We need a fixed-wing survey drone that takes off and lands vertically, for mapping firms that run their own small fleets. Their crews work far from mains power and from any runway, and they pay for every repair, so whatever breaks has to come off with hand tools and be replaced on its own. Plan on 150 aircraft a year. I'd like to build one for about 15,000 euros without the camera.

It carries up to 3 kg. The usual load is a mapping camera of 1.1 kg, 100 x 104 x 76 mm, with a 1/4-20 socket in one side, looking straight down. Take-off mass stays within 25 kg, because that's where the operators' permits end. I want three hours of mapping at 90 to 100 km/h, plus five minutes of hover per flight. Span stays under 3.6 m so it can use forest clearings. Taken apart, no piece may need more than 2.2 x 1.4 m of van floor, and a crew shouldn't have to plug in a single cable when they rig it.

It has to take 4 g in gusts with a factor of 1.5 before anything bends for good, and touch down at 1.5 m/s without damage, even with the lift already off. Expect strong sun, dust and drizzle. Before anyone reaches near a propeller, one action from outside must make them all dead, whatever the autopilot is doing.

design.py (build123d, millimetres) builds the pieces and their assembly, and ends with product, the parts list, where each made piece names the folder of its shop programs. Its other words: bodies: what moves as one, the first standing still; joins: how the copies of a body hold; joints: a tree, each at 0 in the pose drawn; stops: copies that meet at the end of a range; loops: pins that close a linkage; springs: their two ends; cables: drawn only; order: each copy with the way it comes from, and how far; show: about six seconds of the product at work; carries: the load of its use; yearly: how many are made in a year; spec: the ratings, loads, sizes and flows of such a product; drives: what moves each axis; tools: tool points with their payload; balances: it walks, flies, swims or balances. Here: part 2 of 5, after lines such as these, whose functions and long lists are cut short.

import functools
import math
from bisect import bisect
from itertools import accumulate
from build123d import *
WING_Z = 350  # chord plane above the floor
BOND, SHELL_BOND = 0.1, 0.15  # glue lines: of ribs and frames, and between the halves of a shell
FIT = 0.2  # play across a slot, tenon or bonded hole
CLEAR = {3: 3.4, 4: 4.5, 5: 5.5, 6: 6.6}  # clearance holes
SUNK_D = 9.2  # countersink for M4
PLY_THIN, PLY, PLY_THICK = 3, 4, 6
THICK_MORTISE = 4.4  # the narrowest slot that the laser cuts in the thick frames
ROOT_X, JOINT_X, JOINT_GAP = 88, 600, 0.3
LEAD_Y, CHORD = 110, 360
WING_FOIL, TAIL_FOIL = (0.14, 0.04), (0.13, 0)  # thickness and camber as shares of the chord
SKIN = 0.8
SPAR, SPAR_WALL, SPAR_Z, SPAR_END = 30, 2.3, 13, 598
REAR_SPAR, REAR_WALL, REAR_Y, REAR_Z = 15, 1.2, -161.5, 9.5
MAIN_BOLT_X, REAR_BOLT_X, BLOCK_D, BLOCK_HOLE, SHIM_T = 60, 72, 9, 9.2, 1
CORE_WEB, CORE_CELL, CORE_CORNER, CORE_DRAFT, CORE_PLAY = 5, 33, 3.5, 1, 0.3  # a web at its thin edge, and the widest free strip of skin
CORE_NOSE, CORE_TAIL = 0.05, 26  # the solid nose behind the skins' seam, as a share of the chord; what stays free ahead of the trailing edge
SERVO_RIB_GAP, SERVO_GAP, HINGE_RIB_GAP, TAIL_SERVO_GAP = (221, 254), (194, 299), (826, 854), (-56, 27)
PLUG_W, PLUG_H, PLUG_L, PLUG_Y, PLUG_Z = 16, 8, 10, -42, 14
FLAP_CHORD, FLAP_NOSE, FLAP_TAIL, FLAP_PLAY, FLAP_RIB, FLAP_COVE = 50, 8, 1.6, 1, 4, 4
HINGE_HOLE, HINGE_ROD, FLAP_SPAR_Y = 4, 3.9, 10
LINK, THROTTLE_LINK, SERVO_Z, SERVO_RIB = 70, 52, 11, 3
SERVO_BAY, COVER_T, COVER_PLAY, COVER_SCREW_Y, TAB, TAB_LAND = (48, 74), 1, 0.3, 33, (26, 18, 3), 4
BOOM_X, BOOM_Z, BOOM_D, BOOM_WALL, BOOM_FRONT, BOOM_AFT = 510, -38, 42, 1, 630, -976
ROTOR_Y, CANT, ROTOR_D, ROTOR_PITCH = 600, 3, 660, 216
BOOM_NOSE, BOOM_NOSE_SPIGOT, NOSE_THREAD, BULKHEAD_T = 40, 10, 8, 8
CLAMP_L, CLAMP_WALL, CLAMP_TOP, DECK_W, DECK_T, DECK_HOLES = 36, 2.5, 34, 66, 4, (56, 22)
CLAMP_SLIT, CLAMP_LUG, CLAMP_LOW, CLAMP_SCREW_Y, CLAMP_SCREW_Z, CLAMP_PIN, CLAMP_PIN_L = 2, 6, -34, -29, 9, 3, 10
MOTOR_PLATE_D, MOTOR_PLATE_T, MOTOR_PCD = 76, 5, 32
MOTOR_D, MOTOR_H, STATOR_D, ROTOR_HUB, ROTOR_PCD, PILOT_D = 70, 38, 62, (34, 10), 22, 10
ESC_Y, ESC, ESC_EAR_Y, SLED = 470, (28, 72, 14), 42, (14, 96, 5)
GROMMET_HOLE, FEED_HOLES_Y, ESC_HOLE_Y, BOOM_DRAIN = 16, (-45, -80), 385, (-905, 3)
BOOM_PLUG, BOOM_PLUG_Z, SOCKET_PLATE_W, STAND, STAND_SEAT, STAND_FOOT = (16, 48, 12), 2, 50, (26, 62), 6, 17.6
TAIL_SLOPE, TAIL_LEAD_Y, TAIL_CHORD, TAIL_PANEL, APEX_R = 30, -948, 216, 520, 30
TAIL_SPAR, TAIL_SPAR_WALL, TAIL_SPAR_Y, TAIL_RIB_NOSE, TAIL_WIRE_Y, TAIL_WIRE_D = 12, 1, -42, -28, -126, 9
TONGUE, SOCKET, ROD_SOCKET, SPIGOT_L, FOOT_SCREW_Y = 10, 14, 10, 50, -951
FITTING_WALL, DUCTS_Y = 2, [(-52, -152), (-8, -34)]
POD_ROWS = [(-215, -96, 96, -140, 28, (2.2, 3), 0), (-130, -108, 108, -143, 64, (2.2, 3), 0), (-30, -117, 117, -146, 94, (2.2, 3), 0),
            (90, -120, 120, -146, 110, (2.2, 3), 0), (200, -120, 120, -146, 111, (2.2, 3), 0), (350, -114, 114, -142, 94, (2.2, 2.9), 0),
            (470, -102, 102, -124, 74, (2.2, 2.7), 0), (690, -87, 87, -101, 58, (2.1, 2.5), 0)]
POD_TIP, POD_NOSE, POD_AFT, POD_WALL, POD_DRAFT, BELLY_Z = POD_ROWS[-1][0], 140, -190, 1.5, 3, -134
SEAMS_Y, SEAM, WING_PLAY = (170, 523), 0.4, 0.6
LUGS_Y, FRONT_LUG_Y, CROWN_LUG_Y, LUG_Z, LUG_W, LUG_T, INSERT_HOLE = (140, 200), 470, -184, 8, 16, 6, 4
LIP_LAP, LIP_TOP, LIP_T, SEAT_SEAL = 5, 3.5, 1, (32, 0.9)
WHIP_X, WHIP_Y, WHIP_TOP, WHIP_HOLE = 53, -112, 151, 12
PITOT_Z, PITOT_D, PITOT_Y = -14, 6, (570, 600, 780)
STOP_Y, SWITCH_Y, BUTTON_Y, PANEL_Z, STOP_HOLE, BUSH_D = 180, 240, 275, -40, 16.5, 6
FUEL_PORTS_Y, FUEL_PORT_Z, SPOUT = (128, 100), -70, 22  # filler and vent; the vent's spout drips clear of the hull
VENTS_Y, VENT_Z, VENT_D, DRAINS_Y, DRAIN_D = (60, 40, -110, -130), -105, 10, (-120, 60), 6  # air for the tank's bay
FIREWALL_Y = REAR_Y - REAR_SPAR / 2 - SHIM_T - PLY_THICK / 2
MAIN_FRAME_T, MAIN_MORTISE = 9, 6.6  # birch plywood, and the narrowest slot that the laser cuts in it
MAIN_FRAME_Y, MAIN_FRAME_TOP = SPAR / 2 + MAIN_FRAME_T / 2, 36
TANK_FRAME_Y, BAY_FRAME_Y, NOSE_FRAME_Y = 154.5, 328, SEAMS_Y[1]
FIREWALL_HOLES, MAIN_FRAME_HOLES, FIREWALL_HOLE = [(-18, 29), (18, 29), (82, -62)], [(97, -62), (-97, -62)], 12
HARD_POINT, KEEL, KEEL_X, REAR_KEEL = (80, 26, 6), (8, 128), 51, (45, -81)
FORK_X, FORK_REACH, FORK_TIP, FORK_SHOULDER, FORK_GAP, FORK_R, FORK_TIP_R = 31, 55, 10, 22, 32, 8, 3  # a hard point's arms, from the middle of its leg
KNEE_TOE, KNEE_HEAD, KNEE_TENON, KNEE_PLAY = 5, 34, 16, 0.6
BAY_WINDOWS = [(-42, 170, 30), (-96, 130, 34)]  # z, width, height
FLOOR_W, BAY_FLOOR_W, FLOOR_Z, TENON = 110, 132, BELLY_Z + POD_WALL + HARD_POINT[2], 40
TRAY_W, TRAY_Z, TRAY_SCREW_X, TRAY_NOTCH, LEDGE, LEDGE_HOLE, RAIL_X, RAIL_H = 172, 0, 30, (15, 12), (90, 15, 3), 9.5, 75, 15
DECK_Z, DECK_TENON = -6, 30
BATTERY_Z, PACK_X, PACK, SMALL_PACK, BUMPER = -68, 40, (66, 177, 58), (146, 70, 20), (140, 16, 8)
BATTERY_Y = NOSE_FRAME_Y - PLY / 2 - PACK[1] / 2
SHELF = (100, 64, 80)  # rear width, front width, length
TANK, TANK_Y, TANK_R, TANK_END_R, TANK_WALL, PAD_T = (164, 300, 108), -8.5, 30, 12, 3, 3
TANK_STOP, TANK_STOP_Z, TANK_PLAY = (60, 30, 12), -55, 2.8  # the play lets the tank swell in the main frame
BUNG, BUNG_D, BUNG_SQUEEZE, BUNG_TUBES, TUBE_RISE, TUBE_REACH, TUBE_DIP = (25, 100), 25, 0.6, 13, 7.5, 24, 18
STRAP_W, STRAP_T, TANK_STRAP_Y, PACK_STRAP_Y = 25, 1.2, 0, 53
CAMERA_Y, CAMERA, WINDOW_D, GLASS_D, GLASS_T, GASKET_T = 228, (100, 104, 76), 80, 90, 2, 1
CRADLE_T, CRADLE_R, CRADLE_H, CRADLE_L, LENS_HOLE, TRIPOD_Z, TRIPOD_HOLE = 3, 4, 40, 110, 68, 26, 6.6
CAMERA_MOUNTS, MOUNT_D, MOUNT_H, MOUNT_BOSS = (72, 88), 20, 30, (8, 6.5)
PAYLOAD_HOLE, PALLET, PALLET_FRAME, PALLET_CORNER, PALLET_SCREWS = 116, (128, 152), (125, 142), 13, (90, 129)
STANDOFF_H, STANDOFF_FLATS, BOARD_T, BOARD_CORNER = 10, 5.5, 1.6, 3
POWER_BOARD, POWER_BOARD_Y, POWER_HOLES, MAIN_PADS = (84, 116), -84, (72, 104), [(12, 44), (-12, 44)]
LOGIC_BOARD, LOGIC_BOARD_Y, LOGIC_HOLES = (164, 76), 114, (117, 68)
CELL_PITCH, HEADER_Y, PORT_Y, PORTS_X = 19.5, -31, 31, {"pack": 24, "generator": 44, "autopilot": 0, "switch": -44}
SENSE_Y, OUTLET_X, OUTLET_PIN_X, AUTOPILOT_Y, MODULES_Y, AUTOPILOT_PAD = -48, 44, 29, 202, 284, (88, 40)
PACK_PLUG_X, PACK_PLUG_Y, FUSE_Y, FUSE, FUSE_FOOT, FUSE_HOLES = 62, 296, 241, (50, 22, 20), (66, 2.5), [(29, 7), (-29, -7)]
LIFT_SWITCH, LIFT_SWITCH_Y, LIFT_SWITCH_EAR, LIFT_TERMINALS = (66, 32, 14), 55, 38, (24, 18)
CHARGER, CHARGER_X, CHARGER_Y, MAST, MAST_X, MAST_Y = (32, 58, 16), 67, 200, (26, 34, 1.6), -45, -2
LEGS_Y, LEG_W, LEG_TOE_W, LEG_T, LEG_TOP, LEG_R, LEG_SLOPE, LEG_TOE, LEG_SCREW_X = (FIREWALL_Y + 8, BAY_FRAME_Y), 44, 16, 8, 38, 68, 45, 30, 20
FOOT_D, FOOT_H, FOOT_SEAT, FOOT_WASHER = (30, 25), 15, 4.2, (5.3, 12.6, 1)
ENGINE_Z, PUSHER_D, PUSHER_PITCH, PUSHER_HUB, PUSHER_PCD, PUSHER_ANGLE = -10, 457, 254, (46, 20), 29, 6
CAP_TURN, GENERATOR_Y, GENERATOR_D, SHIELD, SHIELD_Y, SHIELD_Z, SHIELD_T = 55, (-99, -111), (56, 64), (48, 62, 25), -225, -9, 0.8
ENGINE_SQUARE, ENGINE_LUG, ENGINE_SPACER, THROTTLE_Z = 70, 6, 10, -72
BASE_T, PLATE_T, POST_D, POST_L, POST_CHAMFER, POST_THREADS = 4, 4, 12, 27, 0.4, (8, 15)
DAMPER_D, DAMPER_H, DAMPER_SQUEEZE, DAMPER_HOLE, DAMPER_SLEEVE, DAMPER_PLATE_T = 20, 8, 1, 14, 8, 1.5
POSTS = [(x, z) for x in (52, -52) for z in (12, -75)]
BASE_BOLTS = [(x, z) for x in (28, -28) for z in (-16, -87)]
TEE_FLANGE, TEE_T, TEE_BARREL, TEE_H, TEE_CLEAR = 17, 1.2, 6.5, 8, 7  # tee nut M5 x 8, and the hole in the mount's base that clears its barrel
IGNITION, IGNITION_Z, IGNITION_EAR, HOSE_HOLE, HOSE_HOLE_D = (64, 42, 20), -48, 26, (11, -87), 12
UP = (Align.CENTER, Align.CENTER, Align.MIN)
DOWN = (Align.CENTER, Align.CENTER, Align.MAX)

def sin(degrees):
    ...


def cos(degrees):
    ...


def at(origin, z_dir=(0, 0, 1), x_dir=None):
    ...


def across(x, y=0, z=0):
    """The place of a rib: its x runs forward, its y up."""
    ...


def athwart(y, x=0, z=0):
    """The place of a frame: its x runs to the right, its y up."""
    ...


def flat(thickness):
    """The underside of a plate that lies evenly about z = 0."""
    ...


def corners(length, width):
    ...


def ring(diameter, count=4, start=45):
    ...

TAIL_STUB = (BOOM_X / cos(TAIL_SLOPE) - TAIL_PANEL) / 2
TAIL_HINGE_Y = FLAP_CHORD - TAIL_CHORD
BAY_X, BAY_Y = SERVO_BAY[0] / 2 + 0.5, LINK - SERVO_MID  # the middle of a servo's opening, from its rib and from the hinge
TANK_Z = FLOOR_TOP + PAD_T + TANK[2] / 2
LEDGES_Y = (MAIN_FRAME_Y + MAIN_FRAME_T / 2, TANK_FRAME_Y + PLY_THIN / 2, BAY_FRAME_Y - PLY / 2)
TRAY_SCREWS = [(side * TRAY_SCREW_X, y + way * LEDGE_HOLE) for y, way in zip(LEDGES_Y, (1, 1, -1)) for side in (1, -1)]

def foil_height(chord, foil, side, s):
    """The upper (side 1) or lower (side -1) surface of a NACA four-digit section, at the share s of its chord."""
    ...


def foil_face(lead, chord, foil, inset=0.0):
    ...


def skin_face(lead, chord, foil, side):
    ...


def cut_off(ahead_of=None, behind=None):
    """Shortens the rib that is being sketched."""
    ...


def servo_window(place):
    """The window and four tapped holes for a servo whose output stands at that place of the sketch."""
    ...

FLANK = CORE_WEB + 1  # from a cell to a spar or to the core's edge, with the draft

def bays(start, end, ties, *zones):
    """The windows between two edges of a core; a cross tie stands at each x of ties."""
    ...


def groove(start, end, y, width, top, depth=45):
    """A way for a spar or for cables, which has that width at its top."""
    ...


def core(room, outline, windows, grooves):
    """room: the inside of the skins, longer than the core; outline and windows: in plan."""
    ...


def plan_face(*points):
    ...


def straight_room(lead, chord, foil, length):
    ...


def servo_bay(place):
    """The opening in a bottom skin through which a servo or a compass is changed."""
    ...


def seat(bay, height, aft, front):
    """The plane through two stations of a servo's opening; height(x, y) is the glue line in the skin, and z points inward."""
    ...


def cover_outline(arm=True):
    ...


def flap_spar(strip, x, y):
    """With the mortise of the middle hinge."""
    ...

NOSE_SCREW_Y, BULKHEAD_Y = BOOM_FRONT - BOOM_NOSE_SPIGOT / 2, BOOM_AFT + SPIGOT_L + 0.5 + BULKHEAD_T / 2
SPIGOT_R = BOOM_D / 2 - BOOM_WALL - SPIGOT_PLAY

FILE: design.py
def clamp_section():
    with BuildSketch() as section:
        Circle(BOOM_D / 2 + CLAMP_WALL)
        with Locations((0, CLAMP_TOP - DECK_T / 2)):
            RectangleRounded(DECK_W, DECK_T, 1)
        for side in (1, -1):
            with Locations((side * 17.5, 23.5)):
                Rectangle(3, 17, rotation=-side * 20)
        with Locations((0, CLAMP_LOW / 2)):
            RectangleRounded(CLAMP_SLIT + 2 * CLAMP_LUG, -CLAMP_LOW, 1.5)
        Circle(BOOM_D / 2, mode=Mode.SUBTRACT)
    return section.sketch


def make_boom_clamp():
    with BuildPart() as clamp:
        extrude(clamp_section(), CLAMP_L / 2, both=True)
        with Locations((0, CLAMP_LOW, 0)):
            Box(CLAMP_SLIT, -CLAMP_LOW, CLAMP_L, mode=Mode.SUBTRACT)
        with Locations(*[at((x, CLAMP_TOP, z), (0, 1, 0)) for x, z in corners(*DECK_HOLES)]):
            Hole(CLEAR[4] / 2, DECK_T)
        for side, diameter in ((1, CLEAR[4]), (-1, 4)):
            with Locations(*[at((0, CLAMP_SCREW_Y, z), (side, 0, 0)) for z in (CLAMP_SCREW_Z, -CLAMP_SCREW_Z)]):
                Cylinder(diameter / 2, CLAMP_SLIT + CLAMP_LUG, align=UP, mode=Mode.SUBTRACT)
        with Locations(across(0)):
            Cylinder(CLAMP_PIN / 2, BOOM_D, align=UP, mode=Mode.SUBTRACT)
    return clamp.part


def make_motor_plate():
    with BuildPart() as plate:
        with BuildSketch(flat(MOTOR_PLATE_T)):
            Circle(MOTOR_PLATE_D / 2)
            Circle(7, mode=Mode.SUBTRACT)
            with Locations((0, 26), (0, -26)):
                SlotOverall(26, 12, mode=Mode.SUBTRACT)
            with Locations(*corners(*DECK_HOLES)):
                Circle(2, mode=Mode.SUBTRACT)
        extrude(amount=MOTOR_PLATE_T)
        with Locations(*[at((x, y, -MOTOR_PLATE_T / 2), (0, 0, -1)) for x, y in ring(MOTOR_PCD)]):
            CounterSinkHole(CLEAR[4] / 2, SUNK_D / 2, counter_sink_angle=90)
    return plate.part


SLED_FACE = -BOOM_D / 2 - SLED[2]


def sled_section():
    with BuildSketch() as section:
        with Locations((0, SLED_FACE)):
            Rectangle(SLED[0], 2 * SLED[2], align=(Align.CENTER, Align.MIN))
        Circle(BOOM_D / 2 + BOND, mode=Mode.SUBTRACT)
    return section.sketch


def make_controller_sled():
    """Bonded under the boom, where the controller lies in the rotor's wash and comes off with two screws."""
    with BuildPart() as sled:
        extrude(sled_section(), SLED[1] / 2, both=True)
        with Locations(*[at((0, SLED_FACE, z), (0, -1, 0)) for z in (ESC_EAR_Y, -ESC_EAR_Y)]):
            Hole(1.5)
    return sled.part


def make_plug_stand():
    """Bonded on the boom over both feed holes, about the boom's axis; it holds the plug that meets the wing's socket."""
    width, length, height = BOOM_PLUG
    top = BOOM_PLUG_Z - height + STAND_SEAT - BOOM_Z
    with BuildPart() as stand:
        with BuildSketch(Plane.XY.offset(top)):
            RectangleRounded(*STAND, 4)
            Rectangle(width - 3, length - 2, mode=Mode.SUBTRACT)
        extrude(amount=STAND_FOOT - top)
        with Locations((0, 0, top)):
            Box(width + FIT, length + FIT, STAND_SEAT, align=DOWN, mode=Mode.SUBTRACT)
        Cylinder(BOOM_D / 2 + BOND, STAND[1], rotation=(90, 0, 0), mode=Mode.SUBTRACT)
        with BuildSketch(Plane.XY.offset(BOOM_D / 2 + 2.5)):  # room for the grommets
            SlotCenterToCenter(FEED_HOLES_Y[0] - FEED_HOLES_Y[1], GROMMET_HOLE + 6, 90)
        extrude(amount=-BOOM_D / 2, mode=Mode.SUBTRACT)
    return stand.part


def boom_nose_arcs():
    with BuildLine(mode=Mode.PRIVATE):
        flank = JernArc((BOOM_D / 2, 0), (0, 1), 48, 42)
        return flank, TangentArc(flank @ 1, (0, BOOM_NOSE), tangent=flank % 1)


def make_boom_nose():
    spigot, arcs = SPIGOT_R, boom_nose_arcs()
    with BuildPart() as nose:
        with BuildSketch(Plane.XZ):
            with BuildLine():
                Polyline((0, BOOM_NOSE), (0, -BOOM_NOSE_SPIGOT), (spigot - 1, -BOOM_NOSE_SPIGOT), (spigot, 1 - BOOM_NOSE_SPIGOT), (spigot, 0), (BOOM_D / 2, 0))
                add(arcs)
            make_face()
        revolve(axis=Axis.Z)
        with Locations(across(spigot, 0, NOSE_SCREW_Y - BOOM_FRONT)):
            Hole(1.5, NOSE_THREAD)
            Hole(1.25, NOSE_THREAD + 2)
    return nose.part


# ---------------------------------------------------------------- tail

def tail_inside(x, y):
    """The height of the glue line in the tail's bottom skin."""
    return foil_height(TAIL_CHORD, TAIL_FOIL, -1, -y / TAIL_CHORD) + SKIN + BOND


TAIL_BAY = Pos(0, TAIL_HINGE_Y + BAY_Y)
TAIL_TABS = [seat(TAIL_BAY * Rot(0, 0, turn), tail_inside, COVER_SCREW_Y - TAB_LAND, COVER_SCREW_Y - TAB_LAND + TAB[1]) * Pos(0, TAB_LAND - TAB[1] / 2) for turn in (0, 180)]


def make_tail_top_skin():
    with BuildPart() as skin:
        with BuildSketch(Plane.YZ):
            add(skin_face(0, TAIL_CHORD, TAIL_FOIL, 1))
            cut_off(behind=TAIL_HINGE_Y + FLAP_COVE)
        extrude(amount=TAIL_PANEL / 2 - BOND, both=True)
        split(bisect_by=Plane.XY.offset(SHELL_BOND / 2))
    return skin.part


def make_tail_bottom_skin():
    with BuildPart() as skin:
        add(make_tail_top_skin())
        extrude(servo_bay(TAIL_BAY), 30, mode=Mode.SUBTRACT)
    return skin.part


def make_right_tail_servo_cover():
    def line(down):
        """Flat on both tabs, and round like the skin between them."""
        (a, b), (d, c) = ([(p.Y, p.Z) for p in ((tab * Pos(0, y, -down)).position for y in (2 * TAB_LAND, -TAB_LAND))] for tab in TAIL_TABS)
        middle = TAIL_BAY.position.Y
        return [Edge.make_line(a, b), Edge.make_three_point_arc(b, (middle, tail_inside(0, middle) - down), c), Edge.make_line(c, d)]

    inner, outer = line(0), line(COVER_T)
    section = Face(Wire([*inner, Edge.make_line(inner[-1] @ 1, outer[-1] @ 1), *outer, Edge.make_line(inner[0] @ 0, outer[0] @ 0)]))
    with BuildPart() as cover:
        extrude(across(0) * section, SERVO_BAY[0] / 2, both=True)
        extrude(TAIL_BAY * cover_outline(), 30, both=True, mode=Mode.INTERSECT)
        with Locations(*TAIL_TABS):
            Cylinder(CLEAR[3] / 2, 4 * COVER_T, mode=Mode.SUBTRACT)
    return cover.part


def make_left_tail_servo_cover():
    return mirror(make_right_tail_servo_cover(), Plane.YZ)


def make_tail_spar():
    with BuildPart() as spar:
        with BuildSketch(Plane.YZ):
            Circle(TAIL_SPAR / 2)
            Circle(TAIL_SPAR / 2 - TAIL_SPAR_WALL, mode=Mode.SUBTRACT)
        extrude(amount=TAIL_PANEL / 2 + SOCKET - 1, both=True)
    return spar.part


def make_ruddervator_spar():
    half = foil_height(TAIL_CHORD, TAIL_FOIL, 1, -(TAIL_HINGE_Y + FLAP_SPAR_Y) / TAIL_CHORD) - SKIN - 1.5 * BOND
    return flap_spar(Box(TAIL_PANEL - 2 * TONGUE - FIT, 2 * half, PLY_THIN), 0, 0)


def make_tail_servo_rib():
    with BuildPart() as rib:
        with BuildSketch(flat(SERVO_RIB)):
            add(foil_face(0, TAIL_CHORD, TAIL_FOIL, SKIN + BOND))
            cut_off(ahead_of=TAIL_RIB_NOSE, behind=TAIL_HINGE_Y + FLAP_SPAR_Y + PLY_THIN + BOND)
            for y, diameter in ((TAIL_SPAR_Y, TAIL_SPAR + FIT), (TAIL_WIRE_Y, TAIL_WIRE_D)):
                with Locations((y, 0)):
                    Circle(diameter / 2, mode=Mode.SUBTRACT)
            servo_window(Pos(TAIL_HINGE_Y + LINK, 0) * Rot(0, 0, 180))
        extrude(amount=SERVO_RIB)
    return rib.part


def tail_room():
    return straight_room(0, TAIL_CHORD, TAIL_FOIL, TAIL_PANEL)


def make_tail_core():
    """The same core serves both panels, upside down in the left one."""
    half, aft, (a, b) = TAIL_PANEL / 2 - TONGUE - BOND, TAIL_HINGE_Y + FLAP_SPAR_Y + PLY_THIN + BOND, TAIL_SERVO_GAP
    outline = plan_face((-half, aft), (a, aft), (a, TAIL_RIB_NOSE + CORE_PLAY), (b, TAIL_RIB_NOSE + CORE_PLAY), (b, aft), (half, aft), (half, 5), (-half, 5))
    zones = [(-CORE_NOSE * TAIL_CHORD, TAIL_SPAR_Y + TAIL_SPAR / 2 + FLANK), (TAIL_SPAR_Y - TAIL_SPAR / 2 - FLANK, aft + FLANK)]
    return core(tail_room(), outline, [*bays(-half, a, [], *zones), *bays(b, half, [], *zones)],
                [groove(-half - 1, half + 1, TAIL_SPAR_Y, TAIL_SPAR + FIT, TAIL_SPAR / 2 + BOND), groove(0, half + 1, TAIL_WIRE_Y, TAIL_WIRE_D - 1, 3)])


def tail_duct(front, aft):
    with BuildSketch() as duct:
        add(foil_face(0, TAIL_CHORD, TAIL_FOIL, SKIN + FITTING_WALL))
        Polygon((aft, 0), (aft + 16, -16), (front, -16), (front, 16), (aft + 16, 16), align=None, mode=Mode.INTERSECT)  # a pointed end needs no support
    return duct.sketch.face()


def tail_stub(length):
    """The end of a tail panel, from x = 0 to length, with a tongue for the skins and sockets for spar and hinge rod."""
    with BuildPart() as stub:
        with BuildSketch(Plane.YZ):
            add(foil_face(0, TAIL_CHORD, TAIL_FOIL))
        extrude(amount=length)
        with BuildSketch(Plane.YZ):
            add(foil_face(0, TAIL_CHORD, TAIL_FOIL, SKIN + 1.5 * BOND))
            cut_off(behind=TAIL_HINGE_Y + FLAP_SPAR_Y)
        extrude(amount=-TONGUE)
        for y, diameter, depth in ((TAIL_SPAR_Y, TAIL_SPAR + 1.5 * FIT, SOCKET), (TAIL_HINGE_Y, HINGE_ROD + 1.5 * FIT, ROD_SOCKET)):
            with BuildSketch(Plane.YZ.offset(depth)):
                with Locations((y, 0)):
                    Circle(diameter / 2)
                    Rectangle(diameter / 2, diameter / 2, rotation=135, align=(Align.MIN, Align.MIN))  # a teardrop prints without support
            extrude(amount=-depth - TONGUE, mode=Mode.SUBTRACT)
    return stub.part


def make_tail_foot():
    collar, screw_y, spigot = BOOM_AFT - TAIL_LEAD_Y, FOOT_SCREW_Y - TAIL_LEAD_Y, SPIGOT_R
    bore = spigot - FITTING_WALL
    with BuildPart() as foot:
        with Locations((-TAIL_STUB, 0, 0)):
            add(tail_stub(TAIL_STUB - 1.5))
        with Locations(athwart(collar - 0.5)):
            Cylinder(BOOM_D / 2 + 0.3, SPIGOT_L, align=DOWN, mode=Mode.SUBTRACT)
        with BuildSketch():
            with BuildLine():
                Polyline((0, -TAIL_CHORD - 6), (0, collar + SPIGOT_L), (spigot - 1, collar + SPIGOT_L), (spigot, collar + SPIGOT_L - 2), (spigot, collar), (BOOM_D / 2, collar))
                cone = TangentArc((BOOM_D / 2, collar), (6, -TAIL_CHORD + 1), tangent=(0, -1))
                TangentArc(cone @ 1, (0, -TAIL_CHORD - 6), tangent=cone % 1)
            make_face()
        revolve(axis=Axis.Y)
        with BuildSketch():
            with BuildLine():
                Polyline((5, 11 - TAIL_CHORD), (0, 4 - TAIL_CHORD), (0, screw_y - 7), (bore, screw_y - 7), (bore, collar - 25))
                TangentArc((bore, collar - 25), (5, 11 - TAIL_CHORD), tangent=(0, -1))
            make_face()
        revolve(axis=Axis.Y, mode=Mode.SUBTRACT)
        extrude(across(0) * tail_duct(*DUCTS_Y[0]), TAIL_STUB + TONGUE, dir=(-1, 0, 0), mode=Mode.SUBTRACT)
        with Locations(athwart(collar + SPIGOT_L)):
            Box(PLUG_W + FIT, PLUG_H + FIT, PLUG_L, align=UP, mode=Mode.SUBTRACT)
            Box(PLUG_W - 2, PLUG_H - 2, SPIGOT_L, align=UP, mode=Mode.SUBTRACT)
        with Locations(across(spigot, screw_y)):
            Hole(2.5, 9)  # for a heat-set insert
    return foot.part


def make_tail_apex():
    tangent = APEX_R * math.tan(math.radians(TAIL_SLOPE))
    with BuildPart() as apex:
        right = Rot(0, TAIL_SLOPE, 0) * Pos(TAIL_STUB, 0, 0) * Rot(0, 180, 0) * tail_stub(TAIL_STUB - tangent)
        add([right, right.mirror(Plane.YZ)])
        ridge = Axis((0, 0, -APEX_R / cos(TAIL_SLOPE)), (0, -1, 0))
        bend = Rot(0, TAIL_SLOPE, 0) * across(tangent)
        revolve(bend * foil_face(0, TAIL_CHORD, TAIL_FOIL), ridge, 2 * TAIL_SLOPE)
        for duct in (bend * tail_duct(*ends) for ends in DUCTS_Y):
            revolve(duct, ridge, 2 * TAIL_SLOPE, mode=Mode.SUBTRACT)
            for side, end in ((1, duct), (-1, duct.mirror(Plane.YZ))):
                extrude(end, TAIL_STUB + TONGUE, dir=(side * cos(TAIL_SLOPE), 0, -sin(TAIL_SLOPE)), mode=Mode.SUBTRACT)
    return apex.part


def make_boom_bulkhead():
    with BuildPart() as disc:
        with BuildSketch(flat(BULKHEAD_T)):
            Circle(SPIGOT_R)
            Rectangle(PLUG_W + FIT, PLUG_H + FIT, mode=Mode.SUBTRACT)
        extrude(amount=BULKHEAD_T)
        with Locations(across(SPIGOT_R)):
            Hole(1.5, SPIGOT_R)
    return disc.part


# ---------------------------------------------------------------- pod

def pod_section(x, y0, y1, z0, z1, n, mid, slope, side):
    """The outline across the pod: y0 to y1 wide at height mid, z0 to z1 high. n: 2 an ellipse, 3 full. Both halves lean in from mid by slope, the draft."""
    y, half, edges = (y0 + y1) / 2, (y1 - y0) / 2, []
    for high, power in zip((z1 - mid, z0 - mid), n):
        lean = min(slope * abs(high), 0.6 * half)
        turns = [k * math.pi / 400 for k in range(401)]
        rise = [abs(math.sin(t)) ** (2 / power) if 0 < k < 400 else 0 for k, t in enumerate(turns)]
        fine = [Vector(x, y + (half - lean * r) * math.copysign(abs(math.cos(t)) ** (2 / power), math.cos(t)), mid + high * r) for t, r in zip(turns, rise)]
        run = [0, *accumulate((b - a).length for a, b in zip(fine, fine[1:]))]
        spots = [(bisect(run, s := run[-1] * k / 12) - 1, s) for k in range(1, 12)]
        points = [fine[0], *(fine[i] + (fine[i + 1] - fine[i]) * ((s - run[i]) / (run[i + 1] - run[i])) for i, s in spots), fine[-1]]
        ways = [Vector(0, -lean, way * high).normalized() * (run[-1] / 12) for way in (1, -1)]
        edges.append(Edge.make_spline(points, ways, parameters=list(range(13)), scale=False))
    return Wire([edges[side < 0], Edge.make_line((x, y0, mid), (x, y1, mid))] if side else edges)


def dome(row, depth):
    """Rows that close the nose over depth."""
    x, y0, y1, z0, z1, n, mid = row
    return [(x - depth * (1 - math.sqrt(1 - f * f)), y0 * f, y1 * f, z0 * f, z1 * f, n, mid) for f in (1, 0.99, 0.97, 0.93, 0.87, 0.8, 0.7, 0.6, 0.5, 0.4, 0.3, 0.2, 0.12, 0.05)]


def even(rows, count=40):
    """Rows at even steps, on curves that pass through the given ones and never overshoot them."""
    plain = [(*r[:5], *r[5], r[6]) for r in rows]
    steps = [math.hypot(b[0] - a[0], max(abs(v - u) for u, v in zip(a[1:5], b[1:5]))) for a, b in zip(plain, plain[1:])]
    rates = [[(v - u) / h for u, v in zip(a, b)] for a, b, h in zip(plain, plain[1:], steps)]
    slopes = [rates[0], *([2 * p * q / (p + q) if p * q > 0 else 0 for p, q in zip(a, b)] for a, b in zip(rates, rates[1:])), rates[-1]]
    out = []
    for i in range(count):
        s, k = i * sum(steps) / (count - 1), 0
        while k < len(steps) - 1 and s > steps[k]:
            s, k = s - steps[k], k + 1
        t, h = s / steps[k], steps[k]
        r = [(1 + 2 * t) * (1 - t) ** 2 * a + t * (1 - t) ** 2 * h * p + t * t * (3 - 2 * t) * b + t * t * (t - 1) * h * q for a, b, p, q in zip(plain[k], plain[k + 1], slopes[k], slopes[k + 1])]
        out.append((*r[:5], (r[5], r[6]), r[7]))
    return out


@functools.cache
def pod_body(wall=0.0, side=0):
    """The pod's outer body, or with wall the room inside it; side 1 or -1 gives the part above or below the chord plane."""
    last = len(POD_ROWS) - 1
    slope = lambda rows, k, i: (rows[min(k + 1, len(rows) - 1)][i] - rows[max(k - 1, 0)][i]) / (rows[min(k + 1, len(rows) - 1)][0] - rows[max(k - 1, 0)][0])
    rows = [(r[0] - wall * (k == last), *(r[i] + wall * math.hypot(1, slope(POD_ROWS, k, i)) * (1 if i % 2 else -1) for i in range(1, 5)), *r[5:]) for k, r in enumerate(POD_ROWS)]
    rows = even(rows[:-1] + dome(rows[-1], POD_NOSE - wall))
    drafts = [math.tan(math.radians(POD_DRAFT)) * min(math.hypot(1, slope(rows, k, 2)), 4) for k in range(len(rows))]
    return Solid.make_loft([Rot(0, 0, 90) * pod_section(*r[:6], -0.2 * side * bool(wall), draft, side) for r, draft in zip(rows, drafts)])


def on_pod(start, way, wall=0.0):
    """The place where a line from inside leaves the pod's wall, with z along the wall's normal."""
    hits = pod_body(wall).find_intersection_points(Axis(start, way))
    point, normal = max(hits, key=lambda hit: hit[0].dot(Vector(way)))
    return at(point, normal if normal.dot(Vector(way)) > 0 else -normal)


def on_wall(side, y, z):
    """A place on the outside of the right (1) or left (-1) wall, with its y upward."""
    wall = Plane(on_pod((0, y, z), (side, 0, 0)))
    return at(wall.origin, wall.z_dir, Vector(0, 0, 1).cross(wall.z_dir))


def lug_plane(y):
    """The upright plane through a hatch screw, square to the wall."""
    screw = Plane(on_pod((0, y, LUG_Z), (1, 0, 0), POD_WALL + 1.5 * BOND))
    out = Vector(screw.z_dir.X, screw.z_dir.Y, 0).normalized()
    return at(screw.origin, out.cross(Vector(0, 0, 1)), out), screw.z_dir


LUGS = {y: lug_plane(y) for y in (*LUGS_Y, FRONT_LUG_Y)}
CROWN = Plane(on_pod((0, CROWN_LUG_Y, 0), (0, 0, 1), POD_WALL + 1.5 * BOND))
LUGS[CROWN_LUG_Y] = across(*CROWN.origin), CROWN.z_dir
HATCH_SCREWS = {y: at(place.position + normal * (POD_WALL + 1.5 * BOND), normal) for y, (place, normal) in LUGS.items()}
SWITCH_AT, BUTTON_AT, STOP_AT = (on_wall(-1, y, PANEL_Z) for y in (SWITCH_Y, BUTTON_Y, STOP_Y))
PORTS_AT = [on_wall(1, y, FUEL_PORT_Z) for y in FUEL_PORTS_Y]
PALLET_HOLES = [(x, CAMERA_Y + y) for x, y in corners(*PALLET_SCREWS)]
BELLY_HOLES = [*((0, y, DRAIN_D) for y in DRAINS_Y), *((x, y, CLEAR[4]) for x, y in PALLET_HOLES), *((side * LEG_SCREW_X, y, CLEAR[5]) for y in LEGS_Y for side in (1, -1))]
HULL_HOLES = [*((place, BUSH_D + FIT) for place in (SWITCH_AT, BUTTON_AT, *PORTS_AT)), (STOP_AT, STOP_HOLE), *((on_wall(side, y, VENT_Z), VENT_D) for y in VENTS_Y for side in (1, -1)),
              *((at((x, y, BELLY_Z), (0, 0, -1)), diameter) for x, y, diameter in BELLY_HOLES)]


def mirrored(place, even_in="y"):
    """The place on the left side for a piece that is symmetric in its own x, y or z."""
    plane, flip = Plane(place), lambda v: Vector(-v.X, v.Y, v.Z)
    return at(flip(plane.origin), flip(plane.z_dir) * (-1 if even_in == "z" else 1), flip(plane.x_dir) * (-1 if even_in == "x" else 1))


def slab(aft, front, low, high=200):
    return Solid.make_box(400, front - aft, high - low, Plane((-200, aft, low)))


def pod_shell(side, aft, front):
    with BuildPart() as shell:
        add(pod_body(0, side) & (slab(aft, front, SHELL_BOND - BOND) if side > 0 else slab(aft, front, BELLY_Z, -BOND)))
        add(pod_body(POD_WALL, side) & slab(aft - 5, front + 5, BELLY_Z + POD_WALL), mode=Mode.SUBTRACT)
    return shell.part


def wing_notch():
    return foil_face(LEAD_Y, CHORD, WING_FOIL, -WING_PLAY)


def hatch_holes(*stations):
    return [place for y in stations for place in ([HATCH_SCREWS[y]] if y == CROWN_LUG_Y else [HATCH_SCREWS[y], mirrored(HATCH_SCREWS[y])])]


def payload_hole():
    with BuildSketch() as opening:
        RectangleRounded(PAYLOAD_HOLE, PAYLOAD_HOLE, 5)
    return opening.sketch


def make_hull():
    with BuildPart() as hull:
        add(pod_shell(-1, POD_AFT, POD_TIP + 5))
        extrude(across(0) * wing_notch(), 150, both=True, mode=Mode.SUBTRACT)
        extrude(Pos(0, CAMERA_Y, BELLY_Z) * payload_hole(), 5, both=True, mode=Mode.SUBTRACT)
        with Locations(at((0, POD_TIP, PITOT_Z), (0, 1, 0))):
            Hole((PITOT_D + FIT) / 2, 20)
        for place, diameter in HULL_HOLES:
            with Locations(place):
                Cylinder(diameter / 2, 10, mode=Mode.SUBTRACT)
    return hull.part


def make_nose_cap():
    return pod_shell(1, SEAMS_Y[1] + SEAM / 2, POD_TIP + 5)


def make_front_hatch():
    with BuildPart() as hatch:
        add(pod_shell(1, SEAMS_Y[0] + SEAM / 2, SEAMS_Y[1] - SEAM / 2))
        with Locations(*hatch_holes(LUGS_Y[1], FRONT_LUG_Y)):
            Cylinder(CLEAR[3] / 2, 8, mode=Mode.SUBTRACT)
    return hatch.part


def make_rear_hatch():
    with BuildPart() as hatch:
        add(pod_shell(1, POD_AFT, SEAMS_Y[0] - SEAM / 2))
        extrude(across(0) * wing_notch(), 150, both=True, mode=Mode.SUBTRACT)
        with Locations((WHIP_X, WHIP_Y, 40)):
            Cylinder(WHIP_HOLE / 2, 60, align=UP, mode=Mode.SUBTRACT)
        with Locations(*hatch_holes(LUGS_Y[0], CROWN_LUG_Y)):
            Cylinder(CLEAR[3] / 2, 8, mode=Mode.SUBTRACT)
    return hatch.part


def make_hatch_seal():
    """Stuck round the front hatch; its lip laps over nose cap, rear hatch and hull."""
    aft, front = SEAMS_Y
    with BuildPart() as seal:
        add(pod_body(-LIP_T) & slab(aft - LIP_LAP, front + LIP_LAP, -LIP_LAP))
        add(pod_body() & slab(aft - 2 * LIP_LAP, front + 2 * LIP_LAP, -2 * LIP_LAP), mode=Mode.SUBTRACT)
        add(slab(aft + LIP_LAP, front - LIP_LAP, LIP_TOP), mode=Mode.SUBTRACT)
    return seal.part


def make_seat_seal():
    """Drawn free: it lies on the wing's root, and the rear hatch squeezes it by a third."""
    width, thick = SEAT_SEAL
    with BuildPart() as seal:
        with BuildSketch(Plane.YZ):
            add(foil_face(LEAD_Y, CHORD, WING_FOIL, -thick))
            add(foil_face(LEAD_Y, CHORD, WING_FOIL), mode=Mode.SUBTRACT)
            cut_off(behind=POD_AFT + 20)
            split(bisect_by=Plane.ZX.offset(SHELL_BOND))
        extrude(amount=width / 2, both=True)
    return seal.part


def make_whip_boot():
    """As it sits on the rear hatch."""
    with BuildPart() as boot:
        with Locations(on_pod((WHIP_X, WHIP_Y, 0), (0, 0, 1)).position + Vector(0, 0, 8)):
            Cylinder(10, 18, align=DOWN)
            Cone(10, 6, 8, align=UP)
            Hole(4.8)
        add(pod_body(), mode=Mode.SUBTRACT)
    return boot.part


def pod_cut(place, x0, x1, y0, y1):
    """The room inside the pod's glue line, in the plane of that place and within a rectangle."""
    window = place * Pos((x0 + x1) / 2, (y0 + y1) / 2) * Face.make_rect(x1 - x0, y1 - y0)
    return (place.inverse() * (window & pod_body(POD_WALL + 1.5 * BOND))).face()


def lug(y, x0, x1, y0, y1):
    place, normal = LUGS[y]
    with BuildPart() as block:
        with BuildSketch(flat(LUG_W)):
            add(pod_cut(place, x0, x1, y0, y1))
        extrude(amount=LUG_W)
        with Locations(place.inverse() * at(place.position, normal)):
            Cylinder(INSERT_HOLE / 2, 4 * LUG_T, mode=Mode.SUBTRACT)
    return block.part


def make_hatch_lug():
    return lug(LUGS_Y[0], -LUG_T - 1, LUG_T, -28, 7)


def make_front_hatch_lug():
    return lug(FRONT_LUG_Y, -LUG_T - 1, LUG_T, -28, 7)


def make_crown_lug():
    """Behind the firewall, so that the centre wing lifts out freely."""
    return lug(CROWN_LUG_Y, POD_AFT - CROWN_LUG_Y, FIREWALL_Y - PLY_THICK / 2 - BOND - CROWN_LUG_Y, -10, 10)


def frame_outline(y, top=150):
    add(pod_cut(athwart(y), -150, 150, BELLY_Z + POD_WALL + BOND, top))


def mortise(x, z, width, height=PLY_THIN + FIT / 2):
    """The slot for a tenon of a deck whose underside lies at z."""
    with Locations((x, z - FIT / 4)):
        Rectangle(width + FIT, height, align=(Align.CENTER, Align.MIN), mode=Mode.SUBTRACT)


def hard_point_notch():
    """The frame stands on the hard point of a leg."""
    with Locations((0, FLOOR_Z + BOND)):
        Rectangle(HARD_POINT[0] + FIT, 2 * HARD_POINT[2], align=(Align.CENTER, Align.MAX), mode=Mode.SUBTRACT)


def wing_room(low):
    with Locations(*[(side * (ROOT_X + 49.5), low + 100) for side in (1, -1)]):
        Rectangle(100, 200, mode=Mode.SUBTRACT)


def make_firewall():
    with BuildPart() as wall:
        with BuildSketch(flat(PLY_THICK)):
            frame_outline(FIREWALL_Y - PLY_THICK / 2)
            wing_room(-5.5)
            hard_point_notch()
            mortise(0, FLOOR_Z, TENON, THICK_MORTISE)
            mortise(0, DECK_Z, DECK_TENON, THICK_MORTISE)
            for points, diameter in (([(x, REAR_Z) for x in (REAR_BOLT_X, -REAR_BOLT_X)], CLEAR[6]), (BASE_BOLTS, TEE_BARREL), (FIREWALL_HOLES, FIREWALL_HOLE)):
                with Locations(*points):
                    Circle(diameter / 2, mode=Mode.SUBTRACT)
        extrude(amount=PLY_THICK)
    return wall.part


def make_main_frame():
    """A ring round the tank, by which the pod hangs from the main spar."""
    with BuildPart() as frame:
        with BuildSketch(flat(MAIN_FRAME_T)):
            frame_outline(MAIN_FRAME_Y - MAIN_FRAME_T / 2, MAIN_FRAME_TOP)
            wing_room(-15)
            with Locations((0, TANK_Z)):
                RectangleRounded(TANK[0] + 2 * TANK_PLAY, TANK[2] + 2 * TANK_PLAY, TANK_R + TANK_PLAY, mode=Mode.SUBTRACT)
            with Locations((0, FLOOR_Z - BOND)):
                Rectangle(FLOOR_W + FIT, 12, align=(Align.CENTER, Align.MIN), mode=Mode.SUBTRACT)
            mortise(0, DECK_Z, DECK_TENON, MAIN_MORTISE)
            for points, diameter in (([(x, SPAR_Z) for x in (MAIN_BOLT_X, -MAIN_BOLT_X)], CLEAR[6]), (MAIN_FRAME_HOLES, FIREWALL_HOLE)):
                with Locations(*points):
                    Circle(diameter / 2, mode=Mode.SUBTRACT)
        extrude(amount=MAIN_FRAME_T)
    return frame.part

def make_tank_frame():
    """A closed wall between the tank's bay and those of camera and batteries."""
    with BuildPart() as frame:
        with BuildSketch(flat(PLY_THIN)):
            frame_outline(TANK_FRAME_Y, TRAY_Z)
            mortise(0, FLOOR_Z, FLOOR_W)
        extrude(amount=PLY_THIN)
    return frame.part


def make_bay_frame():
    with BuildPart() as frame:
        with BuildSketch(flat(PLY)):
            frame_outline(BAY_FRAME_Y + PLY / 2, TRAY_Z)
            hard_point_notch()
            mortise(0, FLOOR_Z, TENON)
            mortise(0, BATTERY_Z, 2 * TENON)
            for z, width, height in BAY_WINDOWS:
                with Locations((0, z)):
                    RectangleRounded(width, height, 12, mode=Mode.SUBTRACT)
        extrude(amount=PLY)
    return frame.part


def make_nose_frame():
    with BuildPart() as frame:
        with BuildSketch(flat(PLY)):
            frame_outline(NOSE_FRAME_Y + PLY / 2)
            mortise(0, BATTERY_Z, 2 * TENON)
            mortise(0, PITOT_Z + 6, TENON)
            for z, width, height in ((-37, 116, 36), (24, 76, 36)):
                with Locations((0, z)):
                    RectangleRounded(width, height, 14, mode=Mode.SUBTRACT)
        extrude(amount=PLY)
    return frame.part


def deck_outline(width, aft, front, tenon, aft_depth, front_depth):
    """A deck between two frames, with a tenon into each."""
    with Locations((0, aft + BOND)):
        Rectangle(width, front - aft - FIT, align=(Align.CENTER, Align.MIN))
    with Locations((0, aft - aft_depth)):
        Rectangle(tenon, front - aft + aft_depth + front_depth, align=(Align.CENTER, Align.MIN))


def make_floor():
    with BuildPart() as floor:
        with BuildSketch(flat(PLY_THIN)):
            deck_outline(FLOOR_W, FIREWALL_Y + PLY_THICK / 2, BAY_FRAME_Y - PLY / 2, TENON, PLY_THICK - 0.5, PLY)
            with Locations((0, LEDGES_Y[1] + BOND)):
                Rectangle(BAY_FLOOR_W, LEDGES_Y[2] - LEDGES_Y[1] - FIT, align=(Align.CENTER, Align.MIN))
            add(Pos(0, CAMERA_Y) * payload_hole(), mode=Mode.SUBTRACT)
            with Locations((0, -55), (0, 80)):
                RectangleRounded(56, 100, 15, mode=Mode.SUBTRACT)
        extrude(amount=PLY_THIN)
    return floor.part


def make_keel():
    """Joins floor and hull under the tank; the rear pair lies along the arms of the rear hard point."""
    with BuildPart() as keel:
        Box(*KEEL, HARD_POINT[2])
    return keel.part


def board_holes(y, pattern):
    with Locations(*[(a, y + b) for a, b in corners(*pattern)]):
        Circle(CLEAR[3] / 2, mode=Mode.SUBTRACT)


def make_power_deck():
    """Deck and tray are closed: tank, hoses and their ends all lie below them."""
    with BuildPart() as deck:
        with BuildSketch(flat(PLY_THIN)):
            deck_outline(TRAY_W, FIREWALL_Y + PLY_THICK / 2, SPAR / 2, DECK_TENON, PLY_THICK - 0.5, PLY_THICK - 0.5)
            board_holes(POWER_BOARD_Y, POWER_HOLES)
        extrude(amount=PLY_THIN)
    return deck.part


LIFT_SWITCH_HOLES = [(side * LIFT_SWITCH_EAR, 0) for side in (1, -1)]


def make_avionics_tray():
    aft, front = LEDGES_Y[0] + LEDGE[2] + 0.5, BAY_FRAME_Y + PLY / 2
    with BuildPart() as tray:
        with BuildSketch(flat(PLY_THIN)):
            with Locations((0, (aft + front) / 2)):
                RectangleRounded(TRAY_W, front - aft, 8)
            with Locations((MAIN_BOLT_X, aft), (-MAIN_BOLT_X, aft)):
                RectangleRounded(*TRAY_NOTCH, 3, mode=Mode.SUBTRACT)  # the heads of the wing bolts pass here
            board_holes(LOGIC_BOARD_Y, LOGIC_HOLES)
            with Locations(*TRAY_SCREWS, *[(x, centre + y) for centre, holes in ((FUSE_Y, FUSE_HOLES), (LIFT_SWITCH_Y, LIFT_SWITCH_HOLES)) for x, y in holes]):
                Circle(CLEAR[3] / 2, mode=Mode.SUBTRACT)
        extrude(amount=PLY_THIN)
    return tray.part


def make_tray_rail():
    """On edge under the tray, where this carries the autopilot."""
    with BuildPart() as rail:
        Box(LEDGES_Y[2] - LEDGES_Y[1] - 1, RAIL_H, PLY_THIN)
    return rail.part


LEDGE_SCREWS = [(x, LEDGE_HOLE) for x in (TRAY_SCREW_X, -TRAY_SCREW_X)]


def make_tray_ledge():
    length, leg, thick = LEDGE
    with BuildPart() as ledge:
        with BuildSketch(Plane.YZ):
            Polygon((0, 0), (leg, 0), (leg, thick), (thick, thick), (thick, leg), (0, leg), align=None)
        extrude(amount=length / 2, both=True)
        with Locations(*LEDGE_SCREWS):
            Hole(1.5)
    return ledge.part


def make_battery_tray():
    with BuildPart() as tray:
        with BuildSketch(flat(PLY_THIN)):
            deck_outline(2 * PACK_X + PACK[0], BAY_FRAME_Y + PLY / 2, NOSE_FRAME_Y - PLY / 2, 2 * TENON, PLY, PLY)
            with Locations((0, BATTERY_Y + PACK_STRAP_Y), (0, BATTERY_Y - PACK_STRAP_Y)):
                Rectangle(2 * PACK_X - PACK[0], STRAP_W + 2, mode=Mode.SUBTRACT)
            with Locations((PACK_X, BATTERY_Y), (-PACK_X, BATTERY_Y)):
                SlotOverall(120, 26, 90, mode=Mode.SUBTRACT)
            with Locations(*[(x, BAY_FRAME_Y + (PLY + KNEE_HEAD) / 2) for x in (FORK_X, -FORK_X)]):
                Rectangle(PLY_THICK + KNEE_PLAY, KNEE_TENON + KNEE_PLAY, mode=Mode.SUBTRACT)
        extrude(amount=PLY_THIN)
    return tray.part


def make_pack_bumper():
    """Drawn free: the lift packs squeeze it, and it presses them forward against the nose frame."""
    with BuildPart() as bumper:
        Box(*BUMPER, align=(Align.CENTER, Align.MIN, Align.MIN))
    return bumper.part


def make_nose_shelf():
    with BuildPart() as shelf:
        with BuildSketch(flat(PLY_THIN)):
            Polygon((-SHELF[0] / 2, BOND), (SHELF[0] / 2, BOND), (SHELF[1] / 2, SHELF[2]), (-SHELF[1] / 2, SHELF[2]), align=None)
            Rectangle(TENON, 2 * PLY)
        extrude(amount=PLY_THIN)
    return shelf.part


def make_antenna_mast():
    """Lifts the rear satellite antenna above the spar and the leads."""
    diameter, height, wall = MAST
    with BuildPart() as mast:
        Cylinder(diameter / 2, height, align=UP)
        Cylinder(diameter / 2 - wall, height - wall, align=UP, mode=Mode.SUBTRACT)
    return mast.part


def make_hard_point():
    """A leg's seat, with two arms that reach forward and keep it from rocking when the feet drag."""
    width, length, thick = HARD_POINT
    half = [(width / 2, -length / 2), (width / 2, FORK_SHOULDER), (FORK_X + FORK_TIP / 2, FORK_REACH), (FORK_X - FORK_TIP / 2, FORK_REACH), (FORK_GAP / 2, length / 2)]
    with BuildPart() as plate:
        with BuildSketch(flat(thick)) as outline:
            Polygon(*half, *[(-x, y) for x, y in half[::-1]], align=None)
            fillet(outline.vertices().sort_by(Axis.Y)[:-4], FORK_R)
            fillet(outline.vertices().group_by(Axis.Y)[-1], FORK_TIP_R)
            with Locations((LEG_SCREW_X, 0), (-LEG_SCREW_X, 0)):
                Circle(2.5, mode=Mode.SUBTRACT)
        extrude(amount=thick)
    return plate.part


def make_leg_knee():
    """It stands on an arm of the front hard point, with a tenon in the bay frame's lower window and one in the battery tray."""
    foot, head, toe, (window_z, _, window_h) = FLOOR_Z + BOND, BATTERY_Z - BOND, FORK_REACH - PLY / 2, BAY_WINDOWS[1]
    with BuildPart() as knee:
        with BuildSketch(flat(PLY_THICK)):
            Polygon((BOND, foot), (toe, foot), (toe, foot + KNEE_TOE), (KNEE_HEAD, head), (BOND, head), align=None)
            with Locations((0, window_z)):
                Rectangle(2 * PLY, window_h - KNEE_PLAY)
            with Locations((KNEE_HEAD / 2, head)):
                Rectangle(KNEE_TENON, 2 * PLY_THIN)
        extrude(amount=PLY_THICK)
    return knee.part


LEG_DROP = WING_Z + BELLY_Z - LEG_T - FOOT_H
LEG_SHANK = (LEG_DROP - 2 * LEG_R * (1 - cos(LEG_SLOPE))) / sin(LEG_SLOPE)
LEG_HIP = LEG_TOP + LEG_R * sin(LEG_SLOPE)
LEG_ANKLE = LEG_HIP + LEG_SHANK * cos(LEG_SLOPE)
LEG_END = LEG_ANKLE + LEG_R * sin(LEG_SLOPE) + LEG_TOE
FOOT_X = LEG_END - FOOT_D[0] / 2


def leg_outline(hip, ankle, end):
    """Full width as far as the hip, and tapered from there to the ankle."""
    half = [(-end, LEG_TOE_W / 2), (-ankle, LEG_TOE_W / 2), (-hip, LEG_W / 2), (hip, LEG_W / 2), (ankle, LEG_TOE_W / 2), (end, LEG_TOE_W / 2)]
    with BuildSketch() as outline:
        Polygon(*[(x, -y) for x, y in half], *half[::-1], align=None)
    return outline.sketch


def make_leg_bow():
    with BuildPart() as bow:
        with BuildLine() as line:
            Line((-LEG_TOP, 0), (LEG_TOP, 0))
            for side in (1, -1):
                hip = (side * LEG_HIP, -LEG_R * (1 - cos(LEG_SLOPE)))
                ankle = (side * LEG_ANKLE, hip[1] - LEG_SHANK * sin(LEG_SLOPE))
                heel = (side * (LEG_END - LEG_TOE), -LEG_DROP)
                RadiusArc((side * LEG_TOP, 0), hip, side * LEG_R)
                Line(hip, ankle)
                RadiusArc(ankle, heel, -side * LEG_R)
                Line(heel, (side * LEG_END, -LEG_DROP))
        with BuildSketch(Plane((-LEG_END, 0, -LEG_DROP), (0, 1, 0), (1, 0, 0))):
            Rectangle(LEG_W + 2, LEG_T)
        sweep(path=Plane.XZ * line.wire())
        extrude(leg_outline(LEG_HIP, LEG_ANKLE, LEG_END + 1), LEG_DROP + LEG_T, both=True, mode=Mode.INTERSECT)
        for x, z, diameter in ((LEG_SCREW_X, 0, CLEAR[5]), (FOOT_X, -LEG_DROP, 5)):
            with Locations((x, 0, z), (-x, 0, z)):
                Cylinder(diameter / 2, LEG_T, mode=Mode.SUBTRACT)
    return bow.part


def tank_body(inset=0.0):
    width, length, height = (size - 2 * inset for size in TANK)
    with BuildPart() as body:
        with BuildSketch(Plane.XZ):
            RectangleRounded(width, height, TANK_R - inset)
        extrude(amount=length / 2, both=True)
        fillet([edge for face in body.faces().filter_by(Axis.Y) for edge in face.edges()], TANK_END_R - inset)
    return body.part


def make_fuel_tank():
    with BuildPart() as tank:
        add(tank_body())
        add(tank_body(TANK_WALL), mode=Mode.SUBTRACT)
        with Locations((BUNG[0], BUNG[1] - TANK_Y, TANK[2] / 2)):
            Hole(BUNG_D / 2, 2 * TANK_WALL)
    return tank.part


def make_tank_pad():
    with BuildPart() as pad:
        with BuildSketch(flat(PAD_T)):
            RectangleRounded(TANK[0] - 2 * TANK_R, TANK[1] - 2 * TANK_END_R, 24)
            offset(amount=-18, mode=Mode.SUBTRACT)
        extrude(amount=PAD_T)
    return pad.part


def make_tank_stop():
    """Drawn free: one at each end locates the tank by the middle of its end wall, which gives as the tank swells."""
    with BuildPart() as stop:
        with BuildSketch():
            RectangleRounded(*TANK_STOP[:2], 5)
        extrude(amount=TANK_STOP[2])
    return stop.part


def make_autopilot_pad():
    with BuildPart() as pad:
        with BuildSketch(flat(PAD_T)):
            RectangleRounded(*AUTOPILOT_PAD, 4)
        extrude(amount=PAD_T)
    return pad.part


def make_window_gasket():
    """Adhesive on both faces: it beds and seals the window without being squeezed."""
    with BuildPart() as gasket:
        with BuildSketch(flat(GASKET_T)):
            Circle(GLASS_D / 2 + 1)
            Circle(WINDOW_D / 2, mode=Mode.SUBTRACT)
        extrude(amount=GASKET_T)
    return gasket.part


def pallet_ring(size, thickness, screw):
    with BuildPart() as band:
        with BuildSketch(flat(thickness)):
            RectangleRounded(*size, PALLET_CORNER)
            add(payload_hole(), mode=Mode.SUBTRACT)
            with Locations(*corners(*PALLET_SCREWS)):
                Circle(screw / 2, mode=Mode.SUBTRACT)
        extrude(amount=thickness)
    return band.part


def make_pallet_frame():
    """Bonded between hull and floor round the opening in the belly."""
    return pallet_ring(PALLET_FRAME, HARD_POINT[2], 4)


def make_pallet_gasket():
    return pallet_ring(PALLET_FRAME, GASKET_T, CLEAR[4])


def make_payload_pallet():
    """Window, mounts and camera come down out of the belly with it, after four screws."""
    with BuildPart() as pallet:
        with BuildSketch(flat(PLY)):
            RectangleRounded(*PALLET, PALLET_CORNER)
            Circle(WINDOW_D / 2, mode=Mode.SUBTRACT)
            with Locations(*corners(*PALLET_SCREWS), *corners(*CAMERA_MOUNTS)):
                Circle(CLEAR[4] / 2, mode=Mode.SUBTRACT)
        extrude(amount=PLY)
    return pallet.part


CRADLE_BACK, CRADLE_SIDE = CAMERA[0] / 2, -48


def make_camera_cradle():
    with BuildPart() as cradle:
        with BuildSketch(Plane.XZ) as section:
            Polygon((CRADLE_SIDE, 0), (CRADLE_BACK + CRADLE_T, 0), (CRADLE_BACK + CRADLE_T, CRADLE_H), (CRADLE_BACK, CRADLE_H), (CRADLE_BACK, CRADLE_T), (CRADLE_SIDE, CRADLE_T), align=None)
            for corner, radius in (((CRADLE_BACK + CRADLE_T, 0), CRADLE_R + CRADLE_T), ((CRADLE_BACK, CRADLE_T), CRADLE_R)):
                fillet(section.vertices().sort_by_distance((*corner, 0))[0], radius)
        extrude(amount=CRADLE_L / 2, both=True)
        Hole(LENS_HOLE / 2)
        with Locations(*[(x, y, CRADLE_T) for x, y in corners(*CAMERA_MOUNTS)]):
            CounterSinkHole(CLEAR[4] / 2, SUNK_D / 2, CRADLE_T, counter_sink_angle=90)
        with Locations(across(CRADLE_BACK, 0, TRIPOD_Z)):
            Hole(TRIPOD_HOLE / 2)  # for the camera's 1/4-20 UNC socket
    return cradle.part


def circuit_board(size, holes, *terminals):
    """The bare board, with its screw holes and the large holes, (diameter, places), for leads and plugs."""
    with BuildPart() as board:
        with BuildSketch():
            RectangleRounded(*size, BOARD_CORNER)
            for diameter, places in ((3.2, corners(*holes)), *terminals):
                with Locations(*places):
                    Circle(diameter / 2, mode=Mode.SUBTRACT)
        extrude(amount=BOARD_T)
    return board.part


def make_power_board():
    outlets = [(hand * OUTLET_PIN_X, y - POWER_BOARD_Y + pin) for hand in (1, -1) for y in FEED_HOLES_Y for pin, _ in XT60_PINS]
    return circuit_board(POWER_BOARD, POWER_HOLES, (4.4, MAIN_PADS), (2.7, outlets))


def make_regulator_board():
    return circuit_board(LOGIC_BOARD, LOGIC_HOLES, (4.5, [(PORTS_X[inlet] + pin, PORT_Y) for inlet in ("pack", "generator") for pin, _ in XT60_PINS]))


# ---------------------------------------------------------------- engine mount

ENGINE_BOLTS = [(x, ENGINE_Z + z) for x, z in corners(ENGINE_SQUARE, ENGINE_SQUARE)]
IGNITION_SCREWS = [(0, IGNITION_Z + side * IGNITION_EAR) for side in (1, -1)]
THROTTLE_SERVO = Pos(0, THROTTLE_Z - THROTTLE_LINK) * Rot(0, 0, 180)


def make_mount_base():
    with BuildPart() as plate:
        with BuildSketch(flat(BASE_T)):
            with Locations((0, -38)):
                RectangleRounded(122, 118, 9)
            with Locations((38, -46), (-38, -46)):
                SlotOverall(40, 22, 90, mode=Mode.SUBTRACT)
            for points, diameter in ((BASE_BOLTS, TEE_CLEAR), (IGNITION_SCREWS, 3)):
                with Locations(*points):
                    Circle(diameter / 2, mode=Mode.SUBTRACT)
        extrude(amount=BASE_T)
        with Locations(*[at((x, z, -BASE_T / 2), (0, 0, -1)) for x, z in POSTS]):
            CounterSinkHole(CLEAR[4] / 2, SUNK_D / 2, counter_sink_angle=90)
    return plate.part


def make_mount_post():
    with BuildPart() as post:
        Cylinder(POST_D / 2, POST_L, align=UP)
        chamfer(post.edges().filter_by(GeomType.CIRCLE), POST_CHAMFER)
        Hole(1.65)
        for z, way, depth in zip((0, POST_L), (-1, 1), POST_THREADS):
            with Locations(at((0, 0, z), (0, 0, way))):
                Hole(2, depth)
    return post.part


def make_engine_plate():
    outline = [(45, 34), (65, 20), (65, -83), (40, -104), (43, -139), (-24, -139), (-24, -104), (-65, -83), (-65, 20), (-45, 34)]
    with BuildPart() as plate:
        with BuildSketch(flat(PLATE_T)) as sketch:
            Polygon(*outline[::-1], align=None)
            fillet(sketch.vertices(), 6)
            with Locations((0, ENGINE_Z)):
                RectangleRounded(72, 48, 16, mode=Mode.SUBTRACT)
            with Locations((0, -66)):
                SlotOverall(70, 18, mode=Mode.SUBTRACT)
            for points, diameter in ((ENGINE_BOLTS, CLEAR[5]), (POSTS, DAMPER_HOLE), ([HOSE_HOLE], HOSE_HOLE_D)):
                with Locations(*points):
                    Circle(diameter / 2, mode=Mode.SUBTRACT)
            servo_window(THROTTLE_SERVO)
        extrude(amount=PLATE_T)
    return plate.part


def make_heat_shield():
    """It closes the wing's root toward the cylinder, and reaches under the trailing edge above the muffler."""
    width, length, height = SHIELD
    with BuildPart() as shield:
        with BuildSketch(Plane.XZ) as section:
            Polygon((0, 0), (width, 0), (width, SHIELD_T), (SHIELD_T, SHIELD_T), (SHIELD_T, height), (0, height), align=None)
            for corner, radius in ((0, 2 * SHIELD_T), (SHIELD_T, SHIELD_T)):
                fillet(section.vertices().sort_by_distance((corner, corner, 0))[0], radius)
        extrude(amount=length / 2, both=True)
    return shield.part


# ---------------------------------------------------------------- bought units

MOTOR_BEARING, MOTOR_BEARINGS_Z = (10, 22, 6), (1, 24)  # 6900 ZZ


def make_motor_base():
    with BuildPart() as base:
        Cylinder(STATOR_D / 2 + 1, 3, align=UP)
        with PolarLocations(26, 4, 45):
            Cylinder(4.5, 6, mode=Mode.SUBTRACT)
        Cylinder(MOTOR_PCD / 2 + 5, 7, align=UP)
        Cylinder(14, 30, align=UP)
        Hole(9)
        for z in (MOTOR_BEARINGS_Z[0] - 1, MOTOR_BEARINGS_Z[1]):
            with Locations((0, 0, z)):
                Cylinder(MOTOR_BEARING[1] / 2, 7, align=UP, mode=Mode.SUBTRACT)
        with Locations(*ring(MOTOR_PCD)):
            Cylinder(2, 6, align=UP, mode=Mode.SUBTRACT)
    return base.part


def make_motor_winding():
    with BuildPart() as stator:
        with Locations((0, 0, 19)):
            Cylinder(STATOR_D / 2, 18)
            Cylinder(STATOR_D / 2 - 1.5, 23)
            Cylinder(14, 23, mode=Mode.SUBTRACT)
            with PolarLocations(26, 24):
                Box(14, 1.4, 23, mode=Mode.SUBTRACT)
    return stator.part


def make_motor_bell():
    with BuildPart() as bell:
        with Locations((0, 0, 6)):
            Cylinder(MOTOR_D / 2, MOTOR_H - 9, align=UP)
            chamfer(bell.edges().group_by(Axis.Z)[-1], 1.5)
            Cylinder(STATOR_D / 2 + 0.3, MOTOR_H - 12, align=UP, mode=Mode.SUBTRACT)
        with BuildSketch(Plane.XY.offset(MOTOR_H)):
            with PolarLocations(24.5, 6):
                RectangleRounded(10, 16, 4)
        extrude(amount=-7, mode=Mode.SUBTRACT)
        with Locations((0, 0, MOTOR_H)):
            Cylinder(ROTOR_HUB[0] / 2 - 1, 4, align=DOWN)
        with Locations((0, 0, 1)):
            Cylinder(PILOT_D / 2 - 0.02, MOTOR_H + 4, align=UP)
        with Locations(*[(x, y, MOTOR_H) for x, y in ring(ROTOR_PCD)]):
            Hole(1.5, 5)
    return bell.part


def washer(bore, outside, thickness):
    with BuildPart() as disc:
        Cylinder(outside / 2, thickness, align=UP)
        Hole(bore / 2)
    return disc.part


def propeller(diameter, pitch, hub, circle, screw, blade):
    """Two blades that drive toward +z when they turn anticlockwise seen from there; blade: share of the radius, chord, thickness."""
    sections = []
    for share, chord, thick in blade:
        radius = share * diameter / 2
        twist = math.degrees(math.atan(pitch / (2 * math.pi * radius))) * min(1, (share / 0.24) ** 1.8)
        sections.append(across(radius, 0, hub[1] / 2) * Rot(0, 0, twist) * Wire.make_ellipse(chord / 2, thick / 2))
    with BuildPart() as prop:
        Cylinder(hub[0] / 2, hub[1], align=UP)
        with PolarLocations(0, 2):
            add(Solid.make_loft(sections))
        Hole(PILOT_D / 2)
        with Locations(*ring(circle)):
            Hole(CLEAR[screw] / 2)
    return prop.part


LIFT_BLADE = [(0.02, 22, 8), (0.1, 26, 7.5), (0.22, 46, 6.5), (0.38, 57, 5.5), (0.56, 52, 4.5), (0.74, 41, 3.4), (0.88, 29, 2.4), (0.96, 19, 1.8), (1, 7, 1.2)]
PUSHER_BLADE = [(0.04, 28, 16), (0.14, 29, 14), (0.28, 37, 10), (0.45, 43, 7.5), (0.62, 41, 6), (0.78, 34, 4.5), (0.9, 25, 3.2), (0.97, 17, 2.4), (1, 9, 1.6)]


def make_ccw_propeller():
    return propeller(ROTOR_D, ROTOR_PITCH, ROTOR_HUB, ROTOR_PCD, 3, LIFT_BLADE)


def make_cw_propeller():
    return mirror(make_ccw_propeller(), Plane.XZ)


def make_pusher_propeller():
    """Left-handed: the engine turns anticlockwise seen from its spinner, which tightens the spinner's screw."""
    return mirror(propeller(PUSHER_D, PUSHER_PITCH, PUSHER_HUB, PUSHER_PCD, 5, PUSHER_BLADE), Plane.XZ)


def hub_plate(diameter, thickness, circle, screw):
    with BuildPart() as plate:
        add(washer(PILOT_D, diameter, thickness))
        with Locations(*ring(circle)):
            Hole(CLEAR[screw] / 2)
    return plate.part


def make_spinner():
    with BuildPart() as spinner:
        with BuildSketch(Plane.XZ):
            with BuildLine():
                Polyline((5, 36), (5, 18), (2.75, 18), (2.75, 6), (7, 6), (7, 12), (19.5, 7), (20.5, 0), (22, 0))
                ThreePointArc((22, 0), (17.5, 19.5), (5, 36))
            make_face()
        revolve(axis=Axis.Z)
    return spinner.part
